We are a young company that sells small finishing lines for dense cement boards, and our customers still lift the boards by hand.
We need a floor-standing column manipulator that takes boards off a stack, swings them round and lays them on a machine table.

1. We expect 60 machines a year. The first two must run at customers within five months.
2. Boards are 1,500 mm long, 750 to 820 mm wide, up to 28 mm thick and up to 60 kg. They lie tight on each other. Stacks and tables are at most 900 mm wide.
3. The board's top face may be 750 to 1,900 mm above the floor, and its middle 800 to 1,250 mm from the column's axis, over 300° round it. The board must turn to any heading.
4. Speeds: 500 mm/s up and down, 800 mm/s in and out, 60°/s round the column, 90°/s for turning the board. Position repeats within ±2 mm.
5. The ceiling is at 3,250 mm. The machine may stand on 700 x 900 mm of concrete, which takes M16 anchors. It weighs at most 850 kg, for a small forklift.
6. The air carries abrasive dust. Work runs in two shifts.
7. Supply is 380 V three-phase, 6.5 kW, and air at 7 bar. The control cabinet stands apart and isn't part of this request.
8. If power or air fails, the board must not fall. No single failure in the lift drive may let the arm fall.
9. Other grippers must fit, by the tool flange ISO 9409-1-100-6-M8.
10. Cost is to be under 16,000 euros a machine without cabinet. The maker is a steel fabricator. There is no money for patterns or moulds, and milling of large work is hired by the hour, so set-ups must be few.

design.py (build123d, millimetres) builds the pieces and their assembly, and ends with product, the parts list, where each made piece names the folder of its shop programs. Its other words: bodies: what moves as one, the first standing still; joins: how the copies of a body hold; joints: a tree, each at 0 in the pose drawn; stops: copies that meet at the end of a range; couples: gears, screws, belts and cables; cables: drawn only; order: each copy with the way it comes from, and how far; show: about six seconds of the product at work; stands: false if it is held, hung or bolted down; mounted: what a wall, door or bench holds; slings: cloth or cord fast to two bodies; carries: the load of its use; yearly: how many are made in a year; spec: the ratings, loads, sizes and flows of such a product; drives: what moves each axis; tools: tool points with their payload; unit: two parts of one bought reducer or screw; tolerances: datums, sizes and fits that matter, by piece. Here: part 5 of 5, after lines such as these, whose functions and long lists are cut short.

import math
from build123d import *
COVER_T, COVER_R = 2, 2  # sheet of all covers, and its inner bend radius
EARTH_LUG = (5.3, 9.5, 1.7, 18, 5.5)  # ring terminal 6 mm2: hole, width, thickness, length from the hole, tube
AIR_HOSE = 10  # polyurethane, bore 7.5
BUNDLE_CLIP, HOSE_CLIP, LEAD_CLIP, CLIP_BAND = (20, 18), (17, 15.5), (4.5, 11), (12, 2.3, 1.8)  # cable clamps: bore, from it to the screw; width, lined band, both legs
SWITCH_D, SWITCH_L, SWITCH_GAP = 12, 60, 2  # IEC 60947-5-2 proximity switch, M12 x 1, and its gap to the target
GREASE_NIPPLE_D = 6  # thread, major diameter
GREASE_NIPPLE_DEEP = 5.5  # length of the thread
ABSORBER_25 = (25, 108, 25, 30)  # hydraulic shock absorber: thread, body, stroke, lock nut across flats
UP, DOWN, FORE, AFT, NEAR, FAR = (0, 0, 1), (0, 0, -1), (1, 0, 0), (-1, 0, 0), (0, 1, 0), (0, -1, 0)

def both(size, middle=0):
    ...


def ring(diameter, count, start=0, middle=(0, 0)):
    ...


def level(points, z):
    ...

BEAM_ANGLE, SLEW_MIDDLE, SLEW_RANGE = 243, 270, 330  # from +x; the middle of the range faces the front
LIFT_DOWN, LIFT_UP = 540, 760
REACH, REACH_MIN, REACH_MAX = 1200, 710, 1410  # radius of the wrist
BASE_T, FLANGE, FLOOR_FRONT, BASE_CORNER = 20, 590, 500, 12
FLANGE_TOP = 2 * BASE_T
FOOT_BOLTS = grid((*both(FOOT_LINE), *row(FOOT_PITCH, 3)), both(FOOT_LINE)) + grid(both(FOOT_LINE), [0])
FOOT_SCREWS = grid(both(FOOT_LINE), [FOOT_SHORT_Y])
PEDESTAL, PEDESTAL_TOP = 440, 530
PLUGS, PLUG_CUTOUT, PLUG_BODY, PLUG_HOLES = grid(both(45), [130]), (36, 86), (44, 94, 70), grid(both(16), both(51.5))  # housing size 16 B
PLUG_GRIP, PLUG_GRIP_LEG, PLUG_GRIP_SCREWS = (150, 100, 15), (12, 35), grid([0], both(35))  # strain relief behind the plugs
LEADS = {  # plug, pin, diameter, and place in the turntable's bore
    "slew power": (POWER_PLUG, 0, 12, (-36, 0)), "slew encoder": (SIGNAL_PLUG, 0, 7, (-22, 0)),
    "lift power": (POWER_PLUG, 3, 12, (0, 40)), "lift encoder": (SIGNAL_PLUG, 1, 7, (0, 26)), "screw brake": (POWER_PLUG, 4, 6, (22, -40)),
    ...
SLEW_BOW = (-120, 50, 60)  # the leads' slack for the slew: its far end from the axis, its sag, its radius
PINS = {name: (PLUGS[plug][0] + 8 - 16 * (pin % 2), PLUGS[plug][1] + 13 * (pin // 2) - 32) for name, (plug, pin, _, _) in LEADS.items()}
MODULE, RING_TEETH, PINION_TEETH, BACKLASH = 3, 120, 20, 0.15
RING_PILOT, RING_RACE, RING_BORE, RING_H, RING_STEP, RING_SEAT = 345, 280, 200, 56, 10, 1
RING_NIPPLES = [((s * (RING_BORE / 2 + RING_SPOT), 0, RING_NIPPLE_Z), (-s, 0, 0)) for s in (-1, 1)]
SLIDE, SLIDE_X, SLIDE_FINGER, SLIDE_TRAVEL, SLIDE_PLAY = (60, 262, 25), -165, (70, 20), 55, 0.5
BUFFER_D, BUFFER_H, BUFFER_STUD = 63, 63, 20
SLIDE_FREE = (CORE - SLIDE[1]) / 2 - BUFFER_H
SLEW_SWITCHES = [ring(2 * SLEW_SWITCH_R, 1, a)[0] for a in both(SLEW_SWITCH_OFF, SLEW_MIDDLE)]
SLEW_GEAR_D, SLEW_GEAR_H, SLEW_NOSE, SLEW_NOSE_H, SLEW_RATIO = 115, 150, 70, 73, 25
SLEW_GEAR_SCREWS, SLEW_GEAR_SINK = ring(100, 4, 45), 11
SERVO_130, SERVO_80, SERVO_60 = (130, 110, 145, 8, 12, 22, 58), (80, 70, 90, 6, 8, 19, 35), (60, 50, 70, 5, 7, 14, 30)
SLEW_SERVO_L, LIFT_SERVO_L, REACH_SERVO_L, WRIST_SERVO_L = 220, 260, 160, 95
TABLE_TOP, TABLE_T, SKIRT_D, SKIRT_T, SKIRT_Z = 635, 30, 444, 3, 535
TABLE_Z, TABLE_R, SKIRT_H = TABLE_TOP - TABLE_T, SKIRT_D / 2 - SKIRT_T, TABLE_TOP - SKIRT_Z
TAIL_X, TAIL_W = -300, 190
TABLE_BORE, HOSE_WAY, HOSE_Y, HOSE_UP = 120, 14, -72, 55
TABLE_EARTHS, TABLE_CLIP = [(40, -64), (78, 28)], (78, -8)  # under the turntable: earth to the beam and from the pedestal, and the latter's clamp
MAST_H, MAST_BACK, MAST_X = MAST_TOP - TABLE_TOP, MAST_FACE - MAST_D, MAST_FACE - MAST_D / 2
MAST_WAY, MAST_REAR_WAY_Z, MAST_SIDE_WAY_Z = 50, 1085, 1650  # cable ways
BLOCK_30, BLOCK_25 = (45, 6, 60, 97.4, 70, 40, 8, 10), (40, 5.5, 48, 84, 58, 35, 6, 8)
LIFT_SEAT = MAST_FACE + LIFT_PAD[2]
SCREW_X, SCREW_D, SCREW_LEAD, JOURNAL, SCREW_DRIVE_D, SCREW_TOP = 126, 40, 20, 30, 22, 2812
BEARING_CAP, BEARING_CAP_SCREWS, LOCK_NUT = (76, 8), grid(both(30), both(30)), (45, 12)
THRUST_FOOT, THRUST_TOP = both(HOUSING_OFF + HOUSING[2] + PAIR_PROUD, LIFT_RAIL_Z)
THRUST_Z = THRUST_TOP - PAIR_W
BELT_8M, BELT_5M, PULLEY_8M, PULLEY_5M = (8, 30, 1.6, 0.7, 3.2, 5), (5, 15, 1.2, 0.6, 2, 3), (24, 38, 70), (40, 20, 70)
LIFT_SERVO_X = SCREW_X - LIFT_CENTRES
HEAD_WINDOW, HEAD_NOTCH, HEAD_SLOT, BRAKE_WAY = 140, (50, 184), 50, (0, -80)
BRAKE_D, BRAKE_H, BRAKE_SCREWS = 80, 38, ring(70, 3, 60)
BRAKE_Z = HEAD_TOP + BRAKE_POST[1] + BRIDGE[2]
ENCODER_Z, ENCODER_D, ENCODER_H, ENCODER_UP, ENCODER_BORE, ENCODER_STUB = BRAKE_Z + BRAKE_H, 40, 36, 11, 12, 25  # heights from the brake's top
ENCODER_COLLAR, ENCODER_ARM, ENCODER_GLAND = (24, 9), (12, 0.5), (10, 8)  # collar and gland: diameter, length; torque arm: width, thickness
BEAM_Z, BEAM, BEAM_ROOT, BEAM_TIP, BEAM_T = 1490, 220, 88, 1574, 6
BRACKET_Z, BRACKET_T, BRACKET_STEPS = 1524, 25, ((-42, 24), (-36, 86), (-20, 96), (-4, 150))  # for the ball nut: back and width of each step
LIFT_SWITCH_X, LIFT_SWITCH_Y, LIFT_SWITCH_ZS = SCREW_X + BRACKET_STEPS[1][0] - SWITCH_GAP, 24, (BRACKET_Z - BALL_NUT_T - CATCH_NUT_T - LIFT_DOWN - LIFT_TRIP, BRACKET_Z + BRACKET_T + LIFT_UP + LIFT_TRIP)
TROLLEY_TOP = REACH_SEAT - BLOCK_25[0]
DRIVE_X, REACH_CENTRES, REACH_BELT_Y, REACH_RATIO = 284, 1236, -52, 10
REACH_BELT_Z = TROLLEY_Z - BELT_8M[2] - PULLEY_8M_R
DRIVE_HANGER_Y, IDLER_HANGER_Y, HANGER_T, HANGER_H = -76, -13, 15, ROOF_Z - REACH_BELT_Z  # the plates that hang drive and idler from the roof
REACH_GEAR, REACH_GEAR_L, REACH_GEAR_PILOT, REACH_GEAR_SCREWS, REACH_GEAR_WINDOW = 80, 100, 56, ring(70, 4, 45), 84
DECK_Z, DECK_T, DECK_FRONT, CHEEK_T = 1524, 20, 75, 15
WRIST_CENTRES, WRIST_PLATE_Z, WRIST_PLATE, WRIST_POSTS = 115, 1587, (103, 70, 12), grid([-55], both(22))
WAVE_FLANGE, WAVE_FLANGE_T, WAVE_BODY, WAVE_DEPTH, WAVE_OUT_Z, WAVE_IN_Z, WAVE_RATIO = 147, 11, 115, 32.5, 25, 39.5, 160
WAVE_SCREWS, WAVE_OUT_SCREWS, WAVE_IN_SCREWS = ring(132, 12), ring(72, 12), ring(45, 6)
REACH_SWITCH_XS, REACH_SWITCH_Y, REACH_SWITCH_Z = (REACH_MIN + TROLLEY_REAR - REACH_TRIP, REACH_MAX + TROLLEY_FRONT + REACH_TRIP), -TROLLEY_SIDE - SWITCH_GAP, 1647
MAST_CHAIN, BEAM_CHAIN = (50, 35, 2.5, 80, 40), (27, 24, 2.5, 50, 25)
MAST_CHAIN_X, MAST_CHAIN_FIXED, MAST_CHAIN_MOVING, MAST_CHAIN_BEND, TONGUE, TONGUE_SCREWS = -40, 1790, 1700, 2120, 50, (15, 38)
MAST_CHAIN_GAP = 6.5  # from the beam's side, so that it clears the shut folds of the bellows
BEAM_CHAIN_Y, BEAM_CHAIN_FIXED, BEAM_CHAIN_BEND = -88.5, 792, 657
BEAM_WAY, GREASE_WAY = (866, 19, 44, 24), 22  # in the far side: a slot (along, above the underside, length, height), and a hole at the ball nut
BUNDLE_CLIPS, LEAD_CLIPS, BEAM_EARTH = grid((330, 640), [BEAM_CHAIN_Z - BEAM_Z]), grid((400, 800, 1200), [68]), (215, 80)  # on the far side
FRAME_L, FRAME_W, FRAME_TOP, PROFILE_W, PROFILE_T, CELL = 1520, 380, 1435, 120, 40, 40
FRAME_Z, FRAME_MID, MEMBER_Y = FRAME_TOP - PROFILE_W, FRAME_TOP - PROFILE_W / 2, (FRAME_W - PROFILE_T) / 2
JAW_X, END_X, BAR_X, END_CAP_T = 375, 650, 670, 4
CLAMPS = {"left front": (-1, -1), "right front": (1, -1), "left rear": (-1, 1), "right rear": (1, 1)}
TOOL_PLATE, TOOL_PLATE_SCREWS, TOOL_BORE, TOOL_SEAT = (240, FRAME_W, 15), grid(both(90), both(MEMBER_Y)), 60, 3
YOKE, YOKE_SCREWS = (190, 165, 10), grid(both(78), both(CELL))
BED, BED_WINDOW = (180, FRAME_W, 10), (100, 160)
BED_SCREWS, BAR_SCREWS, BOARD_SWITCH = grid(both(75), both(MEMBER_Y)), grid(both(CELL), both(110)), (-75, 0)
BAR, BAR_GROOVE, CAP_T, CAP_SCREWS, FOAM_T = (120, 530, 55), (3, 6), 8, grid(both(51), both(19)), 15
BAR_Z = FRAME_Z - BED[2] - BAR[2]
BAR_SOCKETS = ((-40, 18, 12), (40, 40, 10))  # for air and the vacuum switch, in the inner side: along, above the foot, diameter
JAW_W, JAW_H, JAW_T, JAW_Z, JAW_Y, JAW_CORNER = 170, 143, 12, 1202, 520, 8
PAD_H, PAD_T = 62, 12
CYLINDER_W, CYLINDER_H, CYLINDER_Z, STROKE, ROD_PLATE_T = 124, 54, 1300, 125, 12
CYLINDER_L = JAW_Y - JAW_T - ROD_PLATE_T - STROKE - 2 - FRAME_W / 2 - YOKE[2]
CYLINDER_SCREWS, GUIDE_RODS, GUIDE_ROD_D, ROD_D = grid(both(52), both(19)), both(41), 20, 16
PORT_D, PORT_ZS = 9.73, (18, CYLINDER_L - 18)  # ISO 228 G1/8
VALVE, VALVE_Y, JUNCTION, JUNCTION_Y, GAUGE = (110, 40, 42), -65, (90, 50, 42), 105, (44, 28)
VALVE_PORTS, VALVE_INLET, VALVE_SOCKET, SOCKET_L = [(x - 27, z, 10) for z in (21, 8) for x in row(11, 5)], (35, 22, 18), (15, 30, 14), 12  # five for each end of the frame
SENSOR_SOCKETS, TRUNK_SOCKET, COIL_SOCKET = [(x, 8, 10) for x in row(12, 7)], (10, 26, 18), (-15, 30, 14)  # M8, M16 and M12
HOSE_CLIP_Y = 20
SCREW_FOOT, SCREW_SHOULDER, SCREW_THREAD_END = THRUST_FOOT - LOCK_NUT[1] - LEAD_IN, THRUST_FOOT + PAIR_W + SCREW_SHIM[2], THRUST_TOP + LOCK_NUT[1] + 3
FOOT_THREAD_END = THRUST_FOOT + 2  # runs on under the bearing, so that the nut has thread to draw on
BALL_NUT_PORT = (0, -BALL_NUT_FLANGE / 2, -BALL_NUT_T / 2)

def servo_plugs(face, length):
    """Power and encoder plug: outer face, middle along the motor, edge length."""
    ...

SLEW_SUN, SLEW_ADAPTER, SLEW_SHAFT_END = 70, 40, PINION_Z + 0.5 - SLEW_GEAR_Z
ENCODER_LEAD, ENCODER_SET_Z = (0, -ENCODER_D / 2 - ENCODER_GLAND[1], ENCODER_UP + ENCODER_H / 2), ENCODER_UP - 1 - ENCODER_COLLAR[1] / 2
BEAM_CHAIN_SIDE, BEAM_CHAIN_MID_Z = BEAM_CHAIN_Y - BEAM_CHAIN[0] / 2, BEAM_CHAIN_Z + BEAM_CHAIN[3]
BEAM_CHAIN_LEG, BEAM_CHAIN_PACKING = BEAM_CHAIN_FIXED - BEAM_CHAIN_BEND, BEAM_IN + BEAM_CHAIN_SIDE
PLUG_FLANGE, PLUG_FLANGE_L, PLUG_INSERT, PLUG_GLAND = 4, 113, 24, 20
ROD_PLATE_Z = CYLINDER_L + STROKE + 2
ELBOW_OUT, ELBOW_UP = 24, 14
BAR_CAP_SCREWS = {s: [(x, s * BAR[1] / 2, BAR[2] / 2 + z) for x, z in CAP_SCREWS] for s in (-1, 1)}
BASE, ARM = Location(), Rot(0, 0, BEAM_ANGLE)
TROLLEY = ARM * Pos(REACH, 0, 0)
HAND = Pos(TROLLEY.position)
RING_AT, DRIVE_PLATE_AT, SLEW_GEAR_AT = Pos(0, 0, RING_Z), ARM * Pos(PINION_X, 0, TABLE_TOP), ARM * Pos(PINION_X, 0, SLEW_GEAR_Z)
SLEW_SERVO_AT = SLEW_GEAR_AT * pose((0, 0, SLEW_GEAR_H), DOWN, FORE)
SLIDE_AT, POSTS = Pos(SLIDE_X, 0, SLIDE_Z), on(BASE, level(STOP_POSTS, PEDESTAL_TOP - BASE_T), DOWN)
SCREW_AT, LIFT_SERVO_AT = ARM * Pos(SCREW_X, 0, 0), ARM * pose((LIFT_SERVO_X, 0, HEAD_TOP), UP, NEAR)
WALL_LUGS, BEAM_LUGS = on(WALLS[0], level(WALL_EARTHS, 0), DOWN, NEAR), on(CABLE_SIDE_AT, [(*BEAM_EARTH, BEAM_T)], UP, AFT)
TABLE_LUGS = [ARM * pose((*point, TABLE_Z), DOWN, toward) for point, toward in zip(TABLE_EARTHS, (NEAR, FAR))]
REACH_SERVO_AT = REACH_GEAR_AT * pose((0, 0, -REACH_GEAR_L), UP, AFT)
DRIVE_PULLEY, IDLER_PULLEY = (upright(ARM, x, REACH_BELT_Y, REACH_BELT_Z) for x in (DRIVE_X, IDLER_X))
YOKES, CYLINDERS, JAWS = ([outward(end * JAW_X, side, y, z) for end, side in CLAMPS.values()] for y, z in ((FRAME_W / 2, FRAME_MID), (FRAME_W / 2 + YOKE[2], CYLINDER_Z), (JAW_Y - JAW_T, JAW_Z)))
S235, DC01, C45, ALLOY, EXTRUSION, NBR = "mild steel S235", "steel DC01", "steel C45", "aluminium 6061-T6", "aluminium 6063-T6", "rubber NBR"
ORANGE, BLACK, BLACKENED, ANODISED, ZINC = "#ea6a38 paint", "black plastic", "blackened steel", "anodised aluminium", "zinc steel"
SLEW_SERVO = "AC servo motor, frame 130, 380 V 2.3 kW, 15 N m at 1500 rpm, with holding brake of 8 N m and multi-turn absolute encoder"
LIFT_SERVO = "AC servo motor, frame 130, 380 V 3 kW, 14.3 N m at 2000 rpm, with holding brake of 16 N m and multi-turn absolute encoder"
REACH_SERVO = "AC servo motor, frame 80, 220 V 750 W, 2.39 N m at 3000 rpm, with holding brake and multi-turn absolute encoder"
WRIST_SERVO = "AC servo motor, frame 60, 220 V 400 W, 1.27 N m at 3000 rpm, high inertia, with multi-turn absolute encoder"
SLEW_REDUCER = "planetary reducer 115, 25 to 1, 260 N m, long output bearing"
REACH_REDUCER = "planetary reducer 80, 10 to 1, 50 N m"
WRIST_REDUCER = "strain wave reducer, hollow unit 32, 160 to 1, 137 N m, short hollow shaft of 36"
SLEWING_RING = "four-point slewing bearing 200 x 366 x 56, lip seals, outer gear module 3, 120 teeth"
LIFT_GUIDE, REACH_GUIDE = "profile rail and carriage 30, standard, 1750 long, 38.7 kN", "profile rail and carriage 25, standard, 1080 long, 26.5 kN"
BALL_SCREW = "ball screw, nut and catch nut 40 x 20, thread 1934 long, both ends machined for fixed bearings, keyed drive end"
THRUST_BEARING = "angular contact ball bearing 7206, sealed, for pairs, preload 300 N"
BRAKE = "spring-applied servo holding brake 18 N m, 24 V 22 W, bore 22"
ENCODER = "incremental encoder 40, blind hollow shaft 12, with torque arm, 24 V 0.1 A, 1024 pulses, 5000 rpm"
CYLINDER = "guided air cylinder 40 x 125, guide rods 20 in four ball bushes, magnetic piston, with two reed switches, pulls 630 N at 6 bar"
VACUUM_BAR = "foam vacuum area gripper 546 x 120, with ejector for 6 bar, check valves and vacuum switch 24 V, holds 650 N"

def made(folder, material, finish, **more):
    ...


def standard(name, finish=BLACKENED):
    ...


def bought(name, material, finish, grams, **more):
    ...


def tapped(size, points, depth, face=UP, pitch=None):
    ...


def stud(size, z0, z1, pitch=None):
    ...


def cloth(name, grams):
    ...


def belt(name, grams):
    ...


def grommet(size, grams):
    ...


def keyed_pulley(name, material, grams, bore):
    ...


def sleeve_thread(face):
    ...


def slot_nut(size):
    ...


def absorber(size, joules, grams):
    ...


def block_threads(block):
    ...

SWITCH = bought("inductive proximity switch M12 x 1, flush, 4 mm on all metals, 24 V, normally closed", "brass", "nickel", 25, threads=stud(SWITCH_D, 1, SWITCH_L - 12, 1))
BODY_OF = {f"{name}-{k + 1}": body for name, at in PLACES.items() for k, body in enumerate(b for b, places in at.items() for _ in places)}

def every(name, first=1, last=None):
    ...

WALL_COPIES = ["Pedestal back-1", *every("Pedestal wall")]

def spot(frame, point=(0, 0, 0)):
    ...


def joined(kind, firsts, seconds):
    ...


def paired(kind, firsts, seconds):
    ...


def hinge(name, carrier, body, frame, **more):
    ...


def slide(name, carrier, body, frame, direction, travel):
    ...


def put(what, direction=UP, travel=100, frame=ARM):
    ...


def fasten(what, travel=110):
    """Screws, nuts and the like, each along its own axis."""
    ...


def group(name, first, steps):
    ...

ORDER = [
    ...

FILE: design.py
    *group("rear cover", ["Rear cover-1"], put("Rear cover side", FORE, 250)), *put(["@rear cover"], AFT, 300), *fasten("Rear cover screw"), *fasten("Hose grommet"),
    *fasten("Power plug"), *fasten("Signal plug"), *fasten("Plug screw"), *fasten("Hatch cover", 20), *fasten("Hatch screw", 20),
]

RUBBER, GREY, PALE, EARTH, BEND = "black rubber", "dark grey plastic", "#e4dcc4 plastic", "#8fb83a plastic", 3.2  # bend radius in diameters


def run(body, frame, *corners):
    """Corners of a cable's way; a fourth number is that corner's own radius."""
    return [(body, (frame * Pos(c[:3])).position, c[3:]) for c in corners]


def laid(d, finish, stations):
    through = [[body, [round(v, 2) for v in point], [round(v, 4) for v in heading]] for body, point, heading in stations]
    return {"d": d, "finish": finish, "through": [s for s, before in zip(through, [None, *through]) if not before or math.dist(s[1], before[1]) > 1]}


def rounded(d, corners):
    ways = [(b[1] - a[1]).normalized() for a, b in zip(corners, corners[1:])]
    stations = [(*corners[0][:2], ways[0])]
    for (body, point, radius), before, after in zip(corners[1:], ways, ways[1:]):
        lead = max(radius or [BEND * d]) * math.tan(math.radians(before.get_angle(after)) / 2)
        stations += [(body, point - before * lead, before), (body, point + after * lead, after)]
    return [*stations, (*corners[-1][:2], ways[-1])]


def cable(d, finish, corners):
    return laid(d, finish, rounded(d, corners))


def loose(points):
    """A cable that hangs or lies in free curves."""
    near = [points[0], *points, points[-1]]
    return [(body, point, (after[1] - before[1]).normalized()) for (body, point, _), before, after in zip(points, near, near[2:])]


def off_pin(lead):
    """From its pin in a plug, straight through the grip behind it."""
    x, y, z = -PINS[lead][0], PEDESTAL / 2 - PLUG_INSERT, FLANGE_TOP + PINS[lead][1]
    return run("base", BASE, (x, y, z), (x, y - 90, z, 60))


def from_plug(lead, finish, corners):
    """In a slack bow to its place in the grip under the turntable, and on."""
    (_, _, diameter, place), (x, up), (far, sag, radius) = LEADS[lead], PINS[lead], SLEW_BOW
    bow = run("base", BASE, (-x, far + up - PLUGS[0][1], FLANGE_TOP + up - sag, radius))
    return cable(diameter, finish, off_pin(lead) + bow + run("column", ARM, (*place, PEDESTAL_TOP - 60, 150)) + corners)


def off_lug(body, lug, straight=20):
    return run(body, lug, *[(EARTH_LUG[3] + s, 0, EARTH_LUG[4] / 2) for s in (0, straight)])


def chain_lane(layer):
    return -BEAM / 2 - MAST_CHAIN_GAP - 13 - 9.5 * layer


def out_of_mast(slot, side, layer):
    """Up the mast, through its side and the mast chain, and down to the beam."""
    out, y, radius = 7 * side, chain_lane(layer), MAST_CHAIN[3] + 7 * side
    x, z, rise, top = MAST_CHAIN_X - out, MAST_SIDE_WAY_Z + 14 - 9.5 * layer, -25 - 10 * layer, MAST_CHAIN_BEND + radius
    return [*run("column", ARM, (*slot, 1200), (x, rise, 1450), (x, rise, z), (x, y, z), (x, y, top, radius), (x + 2 * radius, y, top, radius))], x + 2 * radius, y


def to_beam(lead, finish, side, layer, z, corners, on_trolley=()):
    rising, x, y = out_of_mast(LEADS[lead][3], side, layer)
    return from_plug(lead, finish, rising + run("beam", ARM, (x, y, z), (x + 80, y, z), *corners) + list(on_trolley))


def to_reach_servo(lead, finish, layer, z, plug):
    rising, x, y = out_of_mast(LEADS[lead][3], -1, layer)
    out, along, _ = servo_plugs(SERVO_80, REACH_SERVO_L)[plug]
    return from_plug(lead, finish, rising + run("beam", ARM, (x, y, z), (x, DRIVE_HANGER_Y - HANGER_T - REACH_GEAR_L + along, z)) + run("beam", REACH_SERVO_AT, (out + 25, 0, along), (out, 0, along)))


def in_mast(lead, finish, z, *corners):
    return from_plug(lead, finish, run("column", ARM, (*LEADS[lead][3], z), *corners))


def through_beam_chain(side, tier, inward=0):
    """Along the beam's far side in its clips, back through its slot and round the beam chain; what is thick lies further inward in the clips."""
    y, radius, turn = BEAM_CHAIN_Y + 4.7 * side, BEAM_CHAIN[3] + 4.5 * tier, 29 + 4.7 * side
    z, x = BEAM_CHAIN_MID_Z - radius, BEAM_WAY[0] + 4.7 * side
    bend, clipped = BEAM_CHAIN_BEND - radius, -BEAM / 2 - BUNDLE_CLIP[0] / 2 - CLIP_BAND[1] - (4.7 - inward) * side
    return (BUNDLE_CLIPS[0][0] - 30, clipped, z + inward * tier), (BUNDLE_CLIPS[1][0] + 25, clipped, z + inward * tier), (760, y - 2 * turn, z), (x, y - 2 * turn, z, turn), (x, y, z, turn), (bend, y, z, radius), (bend, y, z + 2 * radius, radius)


def to_wrist_servo(side, plug, x, x_up):
    y, z = BEAM_CHAIN_Y + 4.7 * side, BEAM_CHAIN_MID_Z + BEAM_CHAIN[3] + 4.5
    out, along, _ = servo_plugs(SERVO_60, WRIST_SERVO_L)[plug]
    top, lane = WRIST_PLATE_Z + WRIST_PLATE[2] - along, 9 * plug
    return run("trolley", TROLLEY, (x, y, z), (x, lane, z), (x_up, lane, z), (x_up, 0, top), (-WRIST_CENTRES - out, 0, top))


def through_wrist(d, side, x_up, end):
    """Past the wrist motor, down the hollow reducer, in a loop to the clip on the gripper's frame, and in another to its socket."""
    y, z, lane, bore = BEAM_CHAIN_Y + 4.7 * side, BEAM_CHAIN_MID_Z + BEAM_CHAIN[3], -47 + 5 * side, 8 * side
    clipped, top = (HOSE_CLIP_Y + (HOSE_CLIP[0] - d) / 2 * side, FRAME_TOP + HOSE_CLIP[0] / 2 + CLIP_BAND[1]), BEAM_Z - 9
    return (run("trolley", TROLLEY, (-266, y, z - 4.5), (-228, lane, z), (-70, lane, z), (0, bore, z))
            + run("hand", HAND, (0, bore, FRAME_MID), (x_up - 25, bore, FRAME_MID), (x_up, 2 * bore, top), (JAW_X - 60, *clipped), (JAW_X + 30, *clipped), (JAW_X + 90, (clipped[0] + end[1]) / 2, top), (end[0] - 70, *end[1:]), end))


def socket(y, size, at):
    """The mouth of a socket on the valve block or the junction."""
    return (END_X - size[1] / 2 - SOCKET_L, y + at[0], FRAME_TOP + at[1])


def along_frame(start, x, z):
    """From a socket over the cross members, and the tool plate if need be, and down inside the frame."""
    _, lane, high = start
    over = FRAME_TOP + TOOL_PLATE[2] + 3
    return [start, *([(JAW_X - 40, lane, high), (JAW_X - 140, lane, over), (x, lane, over)] if x < 0 and high < over else [(x, lane, high)]), (x, lane, z)]


def to_cylinder(start, end, side, inward, out, low, mouth):
    """Under the frame to an elbow or the reed switches; mouth: from the cylinder's middle, and its height."""
    x, y = end * (JAW_X - inward), side * (FRAME_W / 2 + YOKE[2] + out)
    return run("hand", HAND, *along_frame(start, x, low), (x, y, low), (end * (JAW_X - 100), y, mouth[1]), (end * (JAW_X - mouth[0]), y, mouth[1]))


def to_bar(start, end, inward, at):
    x, y, z = end * (BAR_X - inward), end * at[0], BAR_Z + at[1]
    return run("hand", HAND, *along_frame(start, x, z), (x, y, z), (end * (BAR_X - BAR[0] / 2 - SOCKET_L), y, z))


def servo_lead(servo, face, length, plug, out):
    """The point where a cable enters a motor's plug from the encoder's end."""
    _, along, size = servo_plugs(face, length)[plug]
    return tuple((ARM.inverse() * servo * Pos(out, 0, along - size / 2)).position)


SLEW_POWER, SLEW_ENCODER = (servo_lead(SLEW_SERVO_AT, SERVO_130, SLEW_SERVO_L, *p) for p in enumerate((77, 56)))
LIFT_POWER, LIFT_ENCODER = (servo_lead(LIFT_SERVO_AT, SERVO_130, LIFT_SERVO_L, *p) for p in enumerate((77, 56)))
REAR_WAY_Z, SWITCH_TAIL_Y, LEAD_Z = MAST_REAR_WAY_Z, REACH_SWITCH_Y - SWITCH_L, BEAM_Z + LEAD_CLIPS[0][1]
LEAD_LANES = ((-BEAM / 2 - 14, LEAD_Z - 6), (-BEAM / 2 - LEAD_CLIP[0] / 2 - CLIP_BAND[1], LEAD_Z))
PORTS = {end: [socket(VALVE_Y, VALVE, at) for at in ports] for end, ports in ((-1, VALVE_PORTS[:5]), (1, VALVE_PORTS[5:]))}  # vacuum bar, front cylinder, rear cylinder
INPUTS = {end: [socket(JUNCTION_Y, JUNCTION, at) for at in sockets] for end, sockets in ((-1, SENSOR_SOCKETS[:3]), (1, SENSOR_SOCKETS[3:]))}  # front and rear cylinder, board switch on the right, vacuum bar
COIL_ENDS = socket(JUNCTION_Y, JUNCTION, COIL_SOCKET), socket(VALVE_Y, VALVE, VALVE_SOCKET)
BRAKE_LANE, ENCODER_LANE, ENCODER_LEAD_Z = BRAKE_WAY[1] + 2.4, BRAKE_WAY[1] - 3.1, ENCODER_Z + ENCODER_LEAD[2]  # side by side in one grommet
CLIPPED_Z = TABLE_Z - LEAD_CLIP[0] / 2 - CLIP_BAND[1]
SUPPLY_HOSE = [(-230, -322, 25), (-150, -335, 25), (-16, -404, 26), (115, -398, 28), (175, -300, 50), (213, -251, 57), (233, -205, 58), (231, -130, 58), (255, -66, 57), (310, -40, 45), (400, -60, 12), (470, -170, 6),
               (465, -320, 6), (380, -378, 9), (290, -352, 33), (232, -290, 49), (231, -200, 46), (231, -50, 46), (232, 90, 53), (238, 199, 113), (244, 250, 205), (234, 280, 347), (189, 310, 491), (125, 352, 630)]


def air_hose():
    rising, x, y = out_of_mast((-50, -14), 1, 3)
    inside = run("column", ARM, (TAIL_X - 45, HOSE_Y, TABLE_TOP + HOSE_UP), (TAIL_X - 10, HOSE_Y, TABLE_TOP + HOSE_UP), (MAST_BACK - 18, HOSE_Y, TABLE_TOP + HOSE_UP), (MAST_BACK - 18, -26, 950), (MAST_BACK - 22, -14, REAR_WAY_Z - 6), (-50, -14, REAR_WAY_Z - 6))
    corners = inside + rising + run("beam", ARM, (x, y, 1510), *through_beam_chain(-1, -1, 1)) + through_wrist(AIR_HOSE, -1, 185, socket(VALVE_Y, VALVE, VALVE_INLET))
    return laid(AIR_HOSE, PALE, loose(run("base", BASE, *SUPPLY_HOSE) + inside[:1])[:-1] + rounded(AIR_HOSE, corners)[1:])


def beam_earth():
    rising, x, y = out_of_mast((TABLE_EARTHS[0][0], TABLE_EARTHS[0][1] + EARTH_LUG[3] + 30), 0, 0)
    return cable(4.5, EARTH, off_lug("column", TABLE_LUGS[0], 30) + rising + run("beam", ARM, (x, y, BEAM_Z + BEAM_EARTH[1])) + off_lug("beam", BEAM_LUGS[0])[::-1])


# Supply: the cabinet, which is left out, takes 3 x 380 V 50 Hz with neutral and earth through an isolator and a breaker of 16 A, and feeds the two keyed plugs at the pedestal's back.
#   Each drive has a breaker of its own; the two small ones lie between a phase and neutral, at 220 V. The 24 V outputs are fused at 2 A.
#   Power plug, 500 V 16 A a pin, 20 poles used:
#     slew servo, 380 V, 6 A rated and 16 A peak, from its 3 kW drive, with its 24 V brake from a brake relay: 4 x 1.5 + 2 x 0.75, 12 across
#     lift servo, 380 V, 7 A rated and 16 A peak, from its 3 kW drive with braking resistor, with its 24 V brake from a brake relay: 4 x 1.5 + 2 x 0.75, 12 across
#     reach servo, 220 V, 4.8 A rated and 13 A peak, from its 750 W drive, with its 24 V brake from a brake relay: 4 x 1 + 2 x 0.5, 9 across
#     wrist servo, 220 V, 2.8 A rated and 8.5 A peak, from its 400 W drive: 4 x 0.75, 7 across
#     screw brake, 24 V 0.9 A, from a relay of its own: 2 x 0.75, 6 across
#     earth: a core to each motor, and 6 mm2 to screws of their own on pedestal, turntable and beam
#   Signal plug, 56 poles used, 24 V 5 A from the cabinet's supply and 5 V 0.2 A from each drive:
#     four absolute encoders to their drives: 2 shielded pairs, 7 across
#     screw encoder, 24 V 0.1 A, to a counter of the PLC: 4 x 0.14 shielded, 4.5 across
#     six limit switches, normally closed, one to each direction's limit input of the slew, lift and reach drives: 3 x 0.25, 4.5 across
#     gripper junction to the PLC: four valve coils (0.13 A each), pressure switch, two vacuum switches, eight reed switches, board switch: 18 x 0.14, 7 across
#   Stop, category 1 of IEC 60204-1: the cabinet's two-channel stop button and the guard's switches open a timed safety relay. All four drives first brake at their peak torque,
#     within 0.3 s; after 0.5 s the relay takes the torque off, and the four brakes (slew, lift, screw, reach) close on axes that stand. A limit switch starts the same braking.
#     If the screw's count strays 2 mm from the lift motor's, the belt has failed: the PLC drops the screw brake's relay at once, and starts the stop.
#     If raising at steady speed takes the lift motor far more torque than the load's, the ball nut has failed and the catch nut carries: the PLC starts the stop, and keeps the lift from starting again.
#     If the mains fail, the brakes close at once (the slew's gives 1330 N m, under what its gearing bears) and the drives' dynamic brakes short the windings, which stops the wrist.
#     The wrist's ends are kept by its absolute encoder. Valves keep their state in any stop, so the board stays held.
#   Air: 7 bar from the cabinet's filter and regulator by a hose of 10 x 7.5, which leaves 6 at the valve block. One valve feeds the ejectors of both vacuum bars, the other the four clamps,
#     whose pilot check valves keep the jaws shut under the board when the air fails.
#   The leads that pass the slew are torsion cables, for 360 degrees a metre, laid untwisted at the middle of its range.
#   No fans: each motor sheds its heat through its flange into the frame.
CABLES = [
    in_mast("slew power", RUBBER, REAR_WAY_Z - 5, (*SLEW_POWER[:2], REAR_WAY_Z - 5), SLEW_POWER),
    in_mast("slew encoder", GREY, REAR_WAY_Z + 12, (*SLEW_ENCODER[:2], REAR_WAY_Z + 12), SLEW_ENCODER),
    in_mast("lift power", RUBBER, 1900, (*LIFT_POWER[:2], 2300), LIFT_POWER),
    in_mast("lift encoder", GREY, 1900, (*LIFT_ENCODER[:2], 2300), LIFT_ENCODER),
    in_mast("screw brake", RUBBER, 1900, (LIFT_SERVO_X, BRAKE_LANE, 2300), (LIFT_SERVO_X, BRAKE_LANE, BRAKE_Z + 22), (45, 0, BRAKE_Z + 22), (SCREW_X - BRAKE_D / 2, 0, BRAKE_Z + 22)),
    to_reach_servo("reach power", RUBBER, 2, REACH_BELT_Z - 12, 0),
    to_reach_servo("reach encoder", GREY, 3, REACH_BELT_Z + 12, 1),
    to_beam("wrist power", RUBBER, 1, 0, 1540, through_beam_chain(1, 1), to_wrist_servo(1, 0, -236, -181)),
    to_beam("wrist encoder", GREY, 1, 1, 1530, through_beam_chain(-1, 1), to_wrist_servo(-1, 1, -245, -188)),
    to_beam("gripper", RUBBER, 1, 2, 1520, through_beam_chain(1, -1), through_wrist(LEADS["gripper"][2], 1, 170, socket(JUNCTION_Y, JUNCTION, TRUNK_SOCKET))),
    air_hose(),
    *[cable(4.5, RUBBER, off_pin(f"slew switch {k}") + run("base", BASE, (*point, 200, 60), (*point, SKIRT_Z - COVER_T - SWITCH_GAP - SWITCH_L))) for k, point in enumerate(SLEW_SWITCHES, 1)],
    *[in_mast(f"lift switch {k}", RUBBER, z - 150, (12, LIFT_SWITCH_Y, z), (LIFT_SWITCH_X - SWITCH_L, LIFT_SWITCH_Y, z)) for k, z in enumerate(LIFT_SWITCH_ZS, 1)],
    *[to_beam(f"reach switch {k + 1}", RUBBER, -1, 1 - k, lane[1], [(240, *lane), (x - 130, *lane), (x - 45, SWITCH_TAIL_Y - 18, REACH_SWITCH_Z), (x, SWITCH_TAIL_Y - 18, REACH_SWITCH_Z), (x, SWITCH_TAIL_Y, REACH_SWITCH_Z)])
      for k, (x, lane) in enumerate(zip(REACH_SWITCH_XS, LEAD_LANES))],
    *[cable(6, PALE, to_cylinder(PORTS[end][2 + side + n], end, side, 160 + 12 * n, out, FRAME_Z - 10, (ELBOW_OUT, CYLINDER_Z + CYLINDER_H / 2 + ELBOW_UP))) for end, side in CLAMPS.values() for n, out in enumerate(PORT_ZS)],
    *[cable(4, PALE, run("hand", cylinder, *[(0, CYLINDER_H / 2 + ELBOW_UP, z) for z in (PORT_ZS[0] + 7, PORT_ZS[1] - 7)])) for cylinder in CYLINDERS],  # pilot air, which opens the check valves
    *[cable(4, GREY, to_cylinder(INPUTS[end][side > 0], end, side, 184, CYLINDER_L / 2, FRAME_Z - 20, (CYLINDER_W / 2, CYLINDER_Z))) for end, side in CLAMPS.values()],
    *[cable(8, PALE, to_bar(PORTS[end][0], end, 125, BAR_SOCKETS[0])) for end in (-1, 1)],
    *[cable(4, GREY, to_bar(INPUTS[end][-1], end, 105, BAR_SOCKETS[1])) for end in (-1, 1)],
    cable(4, RUBBER, run("hand", HAND, *along_frame(INPUTS[1][2], END_X - 100, FRAME_MID), (BAR_X + BOARD_SWITCH[0], 0, FRAME_MID), (BAR_X + BOARD_SWITCH[0], 0, FRAME_Z - BED[2] - 30 + SWITCH_L))),
    cable(5, RUBBER, run("hand", HAND, COIL_ENDS[0], *[(END_X - 75, *end[1:]) for end in COIL_ENDS], COIL_ENDS[1])),
    in_mast("screw encoder", GREY, 1900, (LIFT_SERVO_X, ENCODER_LANE, 2300), (LIFT_SERVO_X, ENCODER_LANE, ENCODER_LEAD_Z), (SCREW_X, ENCODER_LANE, ENCODER_LEAD_Z), (SCREW_X, ENCODER_LEAD[1], ENCODER_LEAD_Z)),
    # protective earth: power plug to pedestal, pedestal to turntable, turntable to beam
    cable(4.5, EARTH, [(*corner[:2], ()) for corner in off_pin("earth")] + off_lug("base", WALL_LUGS[0], 90)[::-1]),
    cable(4.5, EARTH, off_lug("base", WALL_LUGS[1], 40) + run("base", BASE, (-20, 0, 300, 60)) + run("column", ARM, (TABLE_CLIP[0], TABLE_CLIP[1] - 22, PEDESTAL_TOP - 60, 60), (TABLE_CLIP[0], TABLE_CLIP[1] - 22, CLIPPED_Z), (TABLE_CLIP[0], TABLE_CLIP[1] + 8, CLIPPED_Z)) + off_lug("column", TABLE_LUGS[1])[:1]),
    beam_earth(),
    # to the cabinet
    laid(16, RUBBER, loose(run("base", BASE, (45, 310, 170), (47, 335, 169), (100, 385, 150), (175, 365, 112), (222, 352, 62), (236, 400, 10), (200, 520, 8)))),
    laid(14, RUBBER, loose(run("base", BASE, (-45, 310, 170), (-44, 340, 166), (0, 400, 105), (75, 395, 40), (150, 385, 12), (190, 430, 7), (160, 520, 7)))),
]

SHOW_GRIP = JAW_Y - JAW_T - PAD_T - 800 / 2  # on a board 800 wide

product = {
    "name": "Column manipulator for boards, four axes",
    "yearly": 60,
    "pieces": {
        "Column bellows lower": cloth("pleated way cover 210 x 110, coated fabric, 34 folds, 139 to 1600 long", 800),
        "Column bellows upper": cloth("pleated way cover 210 x 110, coated fabric, 34 folds, 139 to 1600 long", 800),
        "Cable chain mast": bought("cable chain 30 x 45, radius 80, with strain-relief end brackets", "PA6", BLACK, 510, flexible=True),
        "Cable chain beam": bought("cable chain 19 x 22, radius 50, with tapped steel strain-relief end brackets", "PA6", BLACK, 140, flexible=True, threads=tapped(4, [(s - BEAM_CHAIN_LEG, -BEAM_CHAIN[3], -BEAM_CHAIN_PACKING) for s in TONGUE_SCREWS], 4.5, DOWN)),
        "Beam slot bellows rear": cloth("flat pleated way cover 146 wide, coated fabric, 38 folds, 134 to 1020 long", 200),
        "Beam slot bellows front": cloth("flat pleated way cover 146 wide, coated fabric, 8 folds, 26 to 836 long", 180),
        "Reach belt": belt("timing belt round-tooth 8 mm, 30 wide, open, steel cords, 2664 long", 420),
        "Floor plate": made("floor_plate", S235, "#5f9a68 paint", threads=tapped(16, level(FOOT_BOLTS + FOOT_SCREWS, BASE_T), BASE_T)),
        "Pedestal flange": made("pedestal_flange", S235, ORANGE),
        "Pedestal wall": made("pedestal_wall", S235, ORANGE),
        "Pedestal back": made("pedestal_back", S235, ORANGE),
        "Pedestal top": made("pedestal_top", S235, ORANGE, threads=tapped(SWITCH_D, level(SLEW_SWITCHES, BASE_T), BASE_T, UP, 1)),
        "Hatch cover": made("hatch_cover", DC01, ORANGE),
        "Hatch screw": standard("ISO7380 M6x10", ORANGE),
        "Power plug": bought("heavy-duty connector size 16 B, 32 poles and earth, 500 V 16 A, keyed, with hood and gland", "aluminium", "dark grey paint", 520),
        "Signal plug": bought("heavy-duty connector size 16 B, 72 poles and earth, 250 V 10 A, keyed, with hood and gland", "aluminium", "dark grey paint", 520),
        "Plug screw": standard("ISO4762 M4x12"),
        "Plug cable grip": bought("cable strain-relief frame 150 x 100 on two legs, with slit rubber inserts", "PA6", BLACK, 220, threads=tapped(5, level(PLUG_GRIP_SCREWS, 0), 12, DOWN)),
        "Plug grip screw": standard("ISO7380 M5x20", ORANGE),
        "Earth lug": bought("bare ring terminal 6 mm2, M5", "copper", "tin", 2.2),
        "Earth screw": standard("ISO7380 M5x8", ZINC),
        "Slew switch": SWITCH,
        "Switch nut": standard("ISO4035 M12x1", "nickel"),
        "Foot bolt": standard("ISO4017 M16x80"),
        "Foot nut": standard("ISO4032 M16"),
        "Foot screw": standard("ISO4762 M16x35"),
        "Anchor": bought("wedge anchor M16 with nut and washer", "steel", "zinc steel", 100),
        "Slewing ring outer": bought(SLEWING_RING, "bearing steel", "grey steel", 12800),
        "Outer ring screw": standard("ISO4762 M12x50"),
        "Stop post": made("stop_post", S235, ORANGE),
        "Post screw": standard("ISO10642 M8x20"),
        "Stop slide": made("stop_slide", C45, BLACKENED),
        "Buffer": bought("cellular polyurethane crane buffer 63 x 63, 340 J, stud M12", "foam", "#d9c9a0 plastic", 190, threads=stud(12, 0, -BUFFER_STUD)),

        "Slewing ring inner": bought(SLEWING_RING, "bearing steel", "ground steel", 10200, threads=[thread for point, face in RING_NIPPLES for thread in tapped(6, [point], GREASE_NIPPLE_DEEP + 2, face)]),
        "Inner ring screw": standard("ISO4762 M12x65"),
        "Stop lug": made("stop_lug", C45, BLACKENED),
        "Lug bolt": standard("ISO4762 M12x90"),
        "Grease nipple": bought("grease nipple M6, DIN 71412 A, straight", ZINC, ZINC, 3.1, threads=stud(GREASE_NIPPLE_D, -GREASE_NIPPLE_DEEP, 0)),
        "Turntable": made("turntable", S235, ORANGE),
        "Turntable hub": made("turntable_hub", S235, ORANGE),
        "Skirt": made("skirt", S235, ORANGE),
        "Tail skirt": made("tail_skirt", S235, ORANGE),
        "Tail floor": made("tail_floor", DC01, ORANGE),
        "Tail screw": standard("ISO7380 M5x10", ORANGE),
        "Lead clip": bought("cushioned cable clamp for a lead of 4.5, steel, M5", "steel", ZINC, 4.4),
        "Clip screw": standard("ISO7380 M5x8", ZINC),
        "Table cable grip": bought("cable strain-relief frame 148 x 80, with slit rubber inserts", "PA6", BLACK, 170),
        "Table grip screw": standard("ISO4762 M5x20"),
        "Mast": made("mast", S235, ORANGE),
        "Gusset": made("gusset", S235, ORANGE),
        "Lift pad": made("lift_pad", S235, ORANGE),
        "Head plate": made("head_plate", S235, ORANGE),
        "Cover cleat": made("cover_cleat", S235, ORANGE),
        "Rear cover": made("rear_cover", DC01, ORANGE),
        "Rear cover side": made("rear_cover_side", DC01, ORANGE),
        "Rear cover screw": standard("ISO7380 M5x8", ORANGE),
        "Mast grommet": grommet("for a hole of 50 in 8 wall", 4),
        "Hose grommet": grommet("for a hole of 14 in 2 wall", 1),
        "Brake grommet": grommet("for a hole of 14 in 12 wall", 1.5),
        "Head cover": made("head_cover", DC01, ORANGE),
        "Head cover side": made("head_cover_side", DC01, ORANGE),
        "Head cover screw": standard("ISO7380 M5x10", ORANGE),
        "Bellows frame": made("bellows_frame", DC01, "black paint"),
        "Frame screw": standard("ISO7380 M5x10"),
        "Slew reducer case": bought(SLEW_REDUCER, "steel", "grey steel", 8200, threads=tapped(10, level(SLEW_GEAR_SCREWS, 0), 18, DOWN) + tapped(8, level(ring(SERVO_130[2], 4, 45), SLEW_GEAR_H), 16)),
        "Slew reducer screw": standard("ISO4762 M10x25"),
        "Slew drive plate": made("slew_drive_plate", S235, "zinc steel"),
        "Drive plate washer": standard("ISO7089 M10"),
        "Drive plate screw": standard("ISO4762 M10x35"),
        "Drive plate dowel": standard("ISO2338 10x40", "bright steel"),
        "Slew reducer output": bought(SLEW_REDUCER, "alloy steel", "bright steel", 1100, threads=tapped(8, [(0, 0, SLEW_SHAFT_END)], 20, DOWN)),
        "Pinion": made("pinion", "case-hardening steel 16MnCr5", BLACKENED),
        "End washer": made("end_washer", C45, BLACKENED),
        "Pinion screw": standard("ISO10642 M8x20"),
        "Slew reducer input": bought(SLEW_REDUCER, "alloy steel", "bright steel", 280, threads=sleeve_thread(SERVO_130)),
        "Sleeve screw": standard("ISO4026 M5x5"),
        "Slew servo shaft": bought(SLEW_SERVO, "steel", "bright steel", 250),
        "Slew servo": bought(SLEW_SERVO, "steel", "black paint", 12000),
        "Slew servo screw": standard("ISO4762 M8x25"),
        "Lift switch": SWITCH,
        "Lift rail": bought(LIFT_GUIDE, "bearing steel", "ground steel", 7820),
        "Lift rail screw": standard("ISO4762 M8x25"),
        "Screw housing": made("screw_housing", C45, BLACKENED),
        "Housing dowel": standard("ISO2338 10x20", "bright steel"),
        "Housing screw": standard("ISO4762 M8x75"),
        "Bearing cap": made("bearing_cap", S235, BLACKENED),
        "Bearing cap screw": standard("ISO10642 M6x20"),
        "Thrust bearing outer": bought(THRUST_BEARING, "bearing steel", "ground steel", 125),
        "Thrust bearing inner": bought(THRUST_BEARING, "bearing steel", "ground steel", 80),
        "Ball screw": bought(BALL_SCREW, "bearing steel", "bright steel", 18800, threads=stud(JOURNAL, THRUST_TOP, SCREW_THREAD_END, 1.5) + stud(JOURNAL, FOOT_THREAD_END, SCREW_FOOT, 1.5)),
        "Screw shim": bought("shim ring 30 x 42 x 1, steel, DIN 988", "steel", "bright steel", 5.3),
        "Lock nut": bought("bearing lock nut M30 x 1.5, self-locking", "steel", "black steel", 75, threads=tapped(JOURNAL, [(0, 0, LOCK_NUT[1])], LOCK_NUT[1], UP, 1.5)),
        "Pulley": keyed_pulley("timing pulley HTD 8M, 24 teeth, 30 mm belt, bore 22, keyway", "steel", 620, SCREW_DRIVE_D),
        "Pulley set screw": standard("ISO4026 M5x10"),
        "Brake rotor": bought(BRAKE, "steel", "grey steel", 220),
        "Lift servo shaft": bought(LIFT_SERVO, "steel", "bright steel", 250),
        "Lift servo": bought(LIFT_SERVO, "steel", "black paint", 14500),
        "Lift servo screw": standard("ISO4762 M8x25"),
        "Lift motor plate": made("lift_motor_plate", S235, "zinc steel"),
        "Motor plate screw": standard("ISO4762 M8x25"),
        "Lift belt": belt("timing belt round-tooth 8 mm, 30 wide, endless, 448 long, 56 teeth", 65),
        "Brake post": made("brake_post", "free-cutting steel 11SMnPb30", BLACKENED),
        "Brake bridge": made("brake_bridge", S235, BLACKENED),
        "Bridge screw": standard("ISO4762 M8x100"),
        "Brake": bought(BRAKE, "steel", "zinc steel", 950),
        "Brake screw": standard("ISO4762 M4x45"),
        "Screw encoder": bought(ENCODER, "aluminium", "black paint", 100),
        "Screw encoder shaft": bought(ENCODER, "steel", "bright steel", 40, threads=tapped(5, [(ENCODER_COLLAR[0] / 2, 0, ENCODER_SET_Z)], (ENCODER_COLLAR[0] - ENCODER_BORE) / 2, FORE)),
        "Mast chain screw": standard("ISO7380 M6x25"),
        "Lift block": bought(LIFT_GUIDE, "bearing steel", "ground steel", 880, threads=block_threads(BLOCK_30)),
        "Carriage plate": made("carriage_plate", S235, ORANGE),
        "Riser": made("riser", S235, BLACKENED),
        "Lift absorber": absorber(ABSORBER_25, 100, 290),
        "Knee cheek": made("knee_cheek", S235, ORANGE),
        "Knee cover": made("knee_cover", DC01, ORANGE),
        "Knee cover screw": standard("ISO7380 M5x10", ORANGE),
        "Lift block screw": standard("ISO4762 M8x50"),
        "Ball nut": bought(BALL_SCREW, "bearing steel", "grey steel", 1650, threads=tapped(8, [BALL_NUT_PORT], GREASE_NIPPLE_DEEP + 2, FAR, 1)),
        "Catch nut": bought(BALL_SCREW, "steel", "grey steel", 840),
        "Nut bracket": made("nut_bracket", S235, BLACKENED),
        "Ball nut screw": standard("ISO4762 M8x50"),
        "Ball nut nipple": bought("grease nipple M8 x 1, DIN 71412 A, on an extension of 50", "steel", ZINC, 26, threads=stud(8, 0, -GREASE_NIPPLE_DEEP, 1)),
        "Bracket screw": standard("ISO4762 M12x25"),
        "Root dowel": standard("ISO2338 10x30", "bright steel"),
        "Root plate": made("root_plate", S235, ORANGE),
        "Root screw": standard("ISO4762 M12x35"),
        "Beam roof": made("beam_roof", S235, ORANGE),
        "Beam side": made("beam_side", S235, ORANGE),
        "Beam cable side": made("beam_cable_side", S235, ORANGE),
        "Chain cable grommet": grommet("for a slot of 44 x 24 in 6 wall", 2.5),
        "Beam floor": made("beam_floor", S235, ORANGE),
        "Slot strip": made("slot_strip", S235, ORANGE),
        "Strip lug": made("strip_lug", S235, ORANGE),
        "Strip screw": standard("ISO10642 M6x16", ORANGE),
        "Reach pad": made("reach_pad", S235, ORANGE),
        "Corner lug": made("corner_lug", S235, ORANGE),
        "Tip plate": made("tip_plate", S235, ORANGE),
        "Tip screw": standard("ISO10642 M6x16", ORANGE),
        "Tension screw": standard("ISO7380 M8x30", ORANGE),
        "Tracking screw": standard("ISO7380 M8x60", ORANGE),
        "Roof frame": made("roof_frame", DC01, "black paint"),
        "Roof frame screw": standard("ISO7380 M5x8"),
        "Side chain screw": standard("ISO7380 M6x16"),
        "Beam chain screw": standard("ISO4762 M4x10"),
        "Bundle clip": bought("cushioned cable clamp for a bundle of 20, steel, M5", "steel", ZINC, 9.8),
        "Reach switch": SWITCH,
        "Reach rail": bought(REACH_GUIDE, "bearing steel", "ground steel", 3470),
        "Reach rail screw": standard("ISO4762 M6x20"),
        "Rail stop": made("rail_stop", S235, BLACKENED),
        "Rail stop screw": standard("ISO7380 M8x20", ORANGE),
        "Drive hanger": made("drive_hanger", S235, "zinc steel"),
        "Idler hanger": made("idler_hanger", S235, "zinc steel"),
        "Hanger screw": standard("ISO7380 M8x20", ORANGE),
        "Reach reducer case": bought(REACH_REDUCER, "steel", "grey steel", 2400, threads=tapped(6, level(REACH_GEAR_SCREWS, 0), 12) + tapped(6, level(ring(SERVO_80[2], 4, 45), -REACH_GEAR_L), 14, DOWN)),
        "Reach reducer screw": standard("ISO7380 M6x25"),
        "Reach servo": bought(REACH_SERVO, "steel", "black paint", 3300),
        "Reach servo screw": standard("ISO4762 M6x20"),
        "Reach servo shaft": bought(REACH_SERVO, "steel", "bright steel", 135),
        "Reach reducer input": bought(REACH_REDUCER, "alloy steel", "bright steel", 160, threads=sleeve_thread(SERVO_80)),
        "Reach reducer output": bought(REACH_REDUCER, "alloy steel", "bright steel", 410),
        "Idler axle": made("idler_axle", C45, BLACKENED),
        "Axle screw": standard("ISO10642 M8x20"),
        "Idler bearing inner": standard("BEARING 6004", "ground steel"),
        "Axle circlip": bought("shaft circlip DIN 471 20 x 1.2, groove 19 x 1.3", "spring steel", "blackened spring steel", 1.3),
        "Idler bearing outer": standard("BEARING 6004", "ground steel"),
        "Idler pulley": bought("timing pulley HTD 8M, 24 teeth, 30 mm belt, idler with seats 42", "steel", "blackened steel", 380),
        "Reach block": bought(REACH_GUIDE, "bearing steel", "ground steel", 510, threads=block_threads(BLOCK_25)),
        "Trolley top": made("trolley_top", ALLOY, ANODISED),
        "Reach block screw": standard("ISO4762 M6x16"),
        "Absorber holder": made("absorber_holder", ALLOY, ANODISED),
        "Holder screw": standard("ISO4762 M6x50"),
        "Reach absorber": absorber(ABSORBER_25, 100, 290),
        "Belt clamp": made("belt_clamp", ALLOY, ANODISED),
        "Belt clamp screw": standard("ISO4762 M5x25"),
        "Trolley deck": made("trolley_deck", S235, "zinc steel"),
        "Trolley cheek": made("trolley_cheek", ALLOY, ANODISED),
        "Cheek screw": standard("ISO4762 M6x30"),
        "Bellows tab": made("bellows_tab", DC01, "black paint"),
        "Tab screw": standard("ISO7380 M5x10"),
        "Trolley chain screw": standard("ISO7380 M5x12"),
        "Wrist reducer housing": bought(WRIST_REDUCER, "alloy steel", "grey steel", 3060),
        "Wrist reducer screw": standard("ISO4762 M5x25"),
        "Wrist motor plate": made("wrist_motor_plate", ALLOY, ANODISED),
        "Wrist post": made("wrist_post", "free-cutting steel 11SMnPb30", BLACKENED),
        "Wrist post screw": standard("ISO4762 M8x75"),
        "Wrist servo": bought(WRIST_SERVO, "steel", "black paint", 1400),
        "Wrist servo screw": standard("ISO4762 M5x16"),
        "Wrist belt": belt("timing belt round-tooth 5 mm, 15 wide, endless, 430 long, 86 teeth", 24),
        "Wrist servo shaft": bought(WRIST_SERVO, "steel", "bright steel", 68),
        "Wrist pulley": keyed_pulley("timing pulley HTD 5M, 40 teeth, 15 mm belt, bore 14, keyway", "aluminium 6061", 155, SERVO_60[5]),
        "Wrist reducer input": bought(WRIST_REDUCER, "alloy steel", "bright steel", 250, threads=tapped(4, level(WAVE_IN_SCREWS, -WAVE_IN_Z), 4.5, DOWN)),
        "Hollow pulley": bought("timing pulley HTD 5M, 40 teeth, 15 mm belt, bore 36, six holes", "aluminium 6061", "aluminium", 90),
        "Hollow pulley screw": standard("ISO4762 M4x20"),
        "Wrist reducer output": bought(WRIST_REDUCER, "bearing steel", "bright steel", 900, threads=tapped(5, level(WAVE_OUT_SCREWS, WAVE_OUT_Z), 7.5)),
        "Wrist neck": made("wrist_neck", ALLOY, "black paint"),
        "Cable sleeve": made("cable_sleeve", EXTRUSION, ANODISED),
        "Neck screw": standard("ISO4762 M5x50"),
        "Tool plate": made("tool_plate", ALLOY, ANODISED),
        "Tool dowel": standard("ISO2338 8x20", "bright steel"),
        "Tool screw": standard("ISO4762 M8x30"),
        "Tool plate screw": standard("ISO4762 M8x25"),
        "Long member": made("long_member", EXTRUSION, ANODISED),
        "Cross member": made("cross_member", EXTRUSION, ANODISED),
        "End cap": bought("end cap for profile 40 x 120", "PA6", BLACK, 22),
        "Side plate": made("side_plate", ALLOY, ANODISED),
        "Side plate screw": standard("ISO7380 M8x16", ZINC),
        "Member screw": standard("ISO4762 M8x65", ZINC),
        "Cylinder plate": made("cylinder_plate", ALLOY, ANODISED),
        "Cylinder plate screw": standard("ISO7380 M8x20", ZINC),
        "Long member screw": standard("ISO4762 M8x70", ZINC),
        "Frame nut": slot_nut(8),
        "Clamp cylinder": bought(CYLINDER, "aluminium", "aluminium", 2400, threads=tapped(8, level(CYLINDER_SCREWS, 0), 16, DOWN) + tapped(PORT_D, [(0, CYLINDER_H / 2, z) for z in PORT_ZS], 8, NEAR, 0.907)),
        "Cylinder screw": standard("ISO10642 M8x25"),
        "Air elbow": bought("push-in elbow G1/8 for 6 mm hose, with flow control and a branch for 4 mm hose", "brass", BLACK, 24, threads=stud(PORT_D, 0, -7, 0.907)),
        "Check elbow": bought("push-in elbow G1/8 for 6 mm hose, with flow control and pilot check valve, pilot hose 4 mm", "brass", BLACK, 40, threads=stud(PORT_D, 0, -7, 0.907)),
        "Bed plate": made("bed_plate", ALLOY, ANODISED, threads=tapped(SWITCH_D, [(*BOARD_SWITCH, BED[2])], BED[2], UP, 1)),
        "Bed screw": standard("ISO4762 M8x20"),
        "Bar screw": standard("ISO10642 M8x20"),
        "Vacuum bar": bought(VACUUM_BAR, "aluminium", ANODISED, 3100, threads=tapped(8, level(BAR_SCREWS, BAR[2]), 14) + [thread for s, screws in BAR_CAP_SCREWS.items() for thread in tapped(5, screws, 12, (0, s, 0))]),
        "Vacuum foam": bought(VACUUM_BAR, "foam", "black rubber", 140),
        "Vacuum cap": bought(VACUUM_BAR, "PA6", "#2b2933 plastic", 60),
        "Vacuum cap screw": standard("ISO7380 M5x16", ZINC),
        "Jaw lip": made("jaw_lip", "stainless steel 304", "stainless steel"),
        "Lip screw": standard("ISO4762 M6x16"),
        "Board switch": bought("photoelectric switch M12, diffuse, 24 V", "brass", "nickel", 25, threads=stud(SWITCH_D, 1, SWITCH_L - 12, 1)),
        "Valve block": bought("two pneumatic solenoid valves 5/2, 24 V DC 3 W, two coils each, on a manifold with pressure switch and gauge", "aluminium", BLACK, 520),
        "Sensor junction": bought("sensor junction box, 24 V, keyed sockets: seven M8, one M12 of 8 poles, one M16 of 19 poles", "PA6", BLACK, 200),
        "Box screw": standard("ISO4762 M5x20"),
        "Box nut": slot_nut(5),
        "Hose clip": bought("cushioned cable clamp for a bundle of 17, steel, M5", "steel", ZINC, 8.2),
        "Hose clip screw": standard("ISO7380 M5x12", ZINC),
        "Cylinder rods": bought(CYLINDER, "steel", "bright steel", 2250, threads=tapped(8, level(CYLINDER_SCREWS, ROD_PLATE_Z + ROD_PLATE_T), ROD_PLATE_T)),
        "Moving jaw": made("moving_jaw", ALLOY, ANODISED),
        "Jaw screw": standard("ISO4762 M8x20"),
        "Moving pad": made("moving_pad", NBR, "black rubber"),
    },
    "bodies": {body: [copy for copy, carrier in BODY_OF.items() if carrier == body] for body in dict.fromkeys(["base", *BODY_OF.values()])},
    "joins": [
        # MAG welds, ground flush on the corners of pedestal and beam; the thin covers are TIG welded
        *joined("weld", WALL_COPIES, ["Pedestal flange-1", "Pedestal top-1"]), *paired("weld", WALL_COPIES, WALL_COPIES[1:] + WALL_COPIES[:1]), *joined("weld", ["Pedestal top-1"], every("Stop post")),
        *joined("weld", ["Turntable-1"], ["Turntable hub-1", "Mast-1", "Skirt-1", *every("Gusset"), *every("Cover cleat")]),
        *joined("weld", ["Mast-1"], ["Head plate-1", *every("Gusset"), *every("Lift pad")]),
        *paired("weld", every("Knee cheek"), ["Beam side-1", "Beam cable side-1"]), *joined("weld", ["Root plate-1"], every("Knee cheek")),
        *joined("weld", ["Beam side-1", "Beam cable side-1"], ["Beam roof-1", "Beam floor-1", "Root plate-1"]),
        *joined("weld", ["Beam roof-1"], ["Root plate-1", *every("Reach pad")]),
        *joined("weld", ["Beam cable side-1"], every("Corner lug", 1, 2) + every("Strip lug", 1, 3)), *joined("weld", ["Beam side-1"], every("Corner lug", 3) + every("Strip lug", 4)),
        *joined("weld", ["Head cover-1"], every("Head cover side")), *joined("weld", ["Rear cover-1"], every("Rear cover side")), ["Tail skirt-1", "Tail floor-1", "weld"],
        *joined("press", ["Ball screw-1"], every("Thrust bearing inner", 1, 2)),
        *joined("press", ["Idler pulley-1"], every("Idler bearing outer")), *joined("press", ["Turntable-1"], every("Drive plate dowel")), *paired("press", every("Housing dowel"), ["Lift pad-2", "Lift pad-1", *every("Lift pad")]),
        *joined("press", ["Idler axle-1"], every("Idler bearing inner")), *joined("press", ["Carriage plate-1"], every("Root dowel")), ["Tool plate-1", "Tool dowel-1", "press"],
        *joined("snap", every("Mast grommet"), ["Mast-1"]), ["Chain cable grommet-1", "Beam cable side-1", "snap"],
        ["Hose grommet-1", "Rear cover-1", "snap"], ["Brake grommet-1", "Lift motor plate-1", "snap"],
        ["Axle circlip-1", "Idler axle-1", "snap"],
        *paired("press", every("End cap"), every("Long member") * 2),
        ["Cable sleeve-1", "Wrist neck-1", "glue"], *paired("glue", every("Moving pad"), every("Moving jaw")), *paired("glue", every("Vacuum foam"), every("Vacuum bar")),
        *joined("glue", ["Column bellows lower-1"], ["Bellows frame-1", "Knee cover-1"]), *joined("glue", ["Column bellows upper-1"], ["Roof frame-1", "Bellows frame-2"]),
        *joined("glue", ["Beam slot bellows rear-1"], ["Beam floor-1", "Bellows tab-1"]), *joined("glue", ["Beam slot bellows front-1"], ["Tip plate-1", "Bellows tab-2"]),
    ],
    "joints": [
        hinge("slew", "base", "column", RING_AT * Pos(0, 0, RING_H / 2), range=list(both(SLEW_RANGE / 2, SLEW_MIDDLE - BEAM_ANGLE))),
        hinge("pinion", "column", "pinion", SLEW_GEAR_AT),
        hinge("slew rotor", "column", "slew rotor", SLEW_GEAR_AT * Pos(0, 0, SLEW_GEAR_H)),
        slide("lift", "column", "beam", ARM * Pos(LIFT_SEAT, 0, BRACKET_Z), UP, [-LIFT_DOWN, LIFT_UP]),
        hinge("lift screw", "column", "lift screw", SCREW_AT * Pos(0, 0, THRUST_Z)),
        hinge("lift rotor", "column", "lift rotor", LIFT_SERVO_AT),
        slide("reach", "beam", "trolley", TROLLEY * Pos(0, 0, TROLLEY_TOP), FORE, [REACH_MIN - REACH, REACH_MAX - REACH]),
        hinge("reach pulley", "beam", "reach pulley", DRIVE_PULLEY),
        hinge("reach rotor", "beam", "reach rotor", REACH_SERVO_AT),
        hinge("idler", "beam", "idler", IDLER_PULLEY),
        hinge("wrist", "trolley", "hand", HAND * Pos(0, 0, DECK_Z - WAVE_FLANGE_T), range=[-180, 180]),
        hinge("wave generator", "trolley", "wave generator", TROLLEY * Pos(0, 0, DECK_Z)),
        hinge("wrist rotor", "trolley", "wrist rotor", TROLLEY * Pos(-WRIST_CENTRES, 0, WRIST_PLATE_Z + WRIST_PLATE[2])),
        *[slide(f"{name} clamp", "hand", f"{name} jaw", cylinder * Pos(0, 0, CYLINDER_L), DOWN, [0, STROKE]) for name, cylinder in zip(CLAMPS, CYLINDERS)],
        slide("slew stop", "base", "stop slide", SLIDE_AT * Pos(0, 0, SLIDE[2] / 2), NEAR, list(both(SLIDE_FREE))),
    ],
    "stops": [{"joint": "slew stop", "at": at, "between": [buffer, wall]} for at, buffer, wall in zip(both(SLIDE_FREE), every("Buffer"), ("Pedestal wall-2", "Pedestal back-1"))],
    "couples": [
        {"follows": "pinion", "drive": "slew", "ratio": RING_TEETH / PINION_TEETH, "between": ["Pinion-1", "Slewing ring outer-1"]},
        {"follows": "slew rotor", "drive": "pinion", "ratio": SLEW_RATIO, "between": ["Slew reducer input-1", "Slew reducer output-1"], "unit": True},
        {"follows": "lift screw", "drive": "lift", "ratio": -360 / SCREW_LEAD, "between": ["Ball screw-1", "Ball nut-1"], "unit": True},
        {"follows": "lift rotor", "drive": "lift screw", "between": ["Pulley-2", "Pulley-1"], "belt": "Lift belt-1"},
        {"follows": "reach pulley", "drive": "reach", "ratio": -360 / (PULLEY_8M[0] * BELT_8M[0]), "between": ["Pulley-3", "Belt clamp-1"], "belt": "Reach belt-1"},
        {"follows": "idler", "drive": "reach pulley", "between": ["Idler pulley-1", "Pulley-3"], "belt": "Reach belt-1"},
        {"follows": "reach rotor", "drive": "reach pulley", "ratio": REACH_RATIO, "between": ["Reach reducer input-1", "Reach reducer output-1"], "unit": True},
        {"follows": "wave generator", "drive": "wrist", "ratio": -WAVE_RATIO, "between": ["Wrist reducer input-1", "Wrist reducer output-1"], "unit": True},
        {"follows": "wrist rotor", "drive": "wave generator", "between": ["Wrist pulley-1", "Hollow pulley-1"], "belt": "Wrist belt-1"},
    ],
    "drives": [
        {"joint": "slew", "by": ["Slew servo-1", "Slew servo shaft-1"], "rated": 1000, "peak": 1500, "speed": 60, "brake": True},  # the motor gives 2000; its current is limited to what pinion and reducer bear
        {"joint": "lift", "by": ["Lift servo-1", "Lift servo shaft-1"], "rated": 4000, "peak": 10000, "speed": 500, "brake": True},  # 14.3 N m on a lead of 20, 90 %
        {"joint": "reach", "by": ["Reach servo-1", "Reach servo shaft-1"], "rated": 700, "peak": 1600, "speed": 800, "brake": True},  # 2.39 N m x 10 on a radius of 30.6, 90 %
        {"joint": "wrist", "by": ["Wrist servo-1", "Wrist servo shaft-1"], "rated": 120, "peak": 360, "speed": 90, "brake": False},  # 1.27 N m x 160, 60 %
        *[{"joint": f"{name} clamp", "by": [f"Clamp cylinder-{k}", f"Cylinder rods-{k}"], "rated": 630, "peak": 750, "speed": 150} for k, name in enumerate(CLAMPS, 1)],  # at 6 bar: shutting, opening
    ],
    "slings": [
        *[[copy, "column", "beam"] for copy in ("Column bellows lower-1", "Column bellows upper-1", "Cable chain mast-1")],
        *[[copy, "beam", "trolley"] for copy in ("Beam slot bellows rear-1", "Beam slot bellows front-1", "Cable chain beam-1")],
    ],
    "tools": [{"on": "Tool plate-1", "at": spot(HAND, (0, 0, BAR_Z - FOAM_T)), "payload_kg": 60}],
    "cables": CABLES,
    "order": ORDER,
    "show": [
        {"move": {"lift": -450, "reach": 150}, "seconds": 1.5},
        {"move": {"lift": -380}, "seconds": 0.3},
        {"move": {f"{name} clamp": SHOW_GRIP for name in CLAMPS}, "seconds": 0.7},
        {"move": {"lift": 300, "reach": -150}, "seconds": 2.2},
        {"move": {"slew": 110, "wrist": -80, "reach": 100, "lift": -130}, "seconds": 1.9},
        {"move": {f"{name} clamp": 0 for name in CLAMPS}, "seconds": 0.7},
        {"move": {"lift": -200}, "seconds": 0.3},
        {"move": {"lift": 0}, "seconds": 0.7},
        {"move": {"slew": 0, "wrist": 0, "reach": 0}, "seconds": 1.9},
    ],
    "tolerances": {"together": [["Slew drive plate", "Turntable"]]},
    "stands": False,
    "mounted": ["Floor plate-1", *every("Anchor")],
    "carries": [{"on": every("Vacuum bar"), "newtons": 600}, {"on": every("Jaw lip"), "newtons": 600}],  # a board of the rated 60 kg: by vacuum, or on the lips when that fails
    "spec": {"grams": 740000, "volts": 380, "watts": 6500},
}
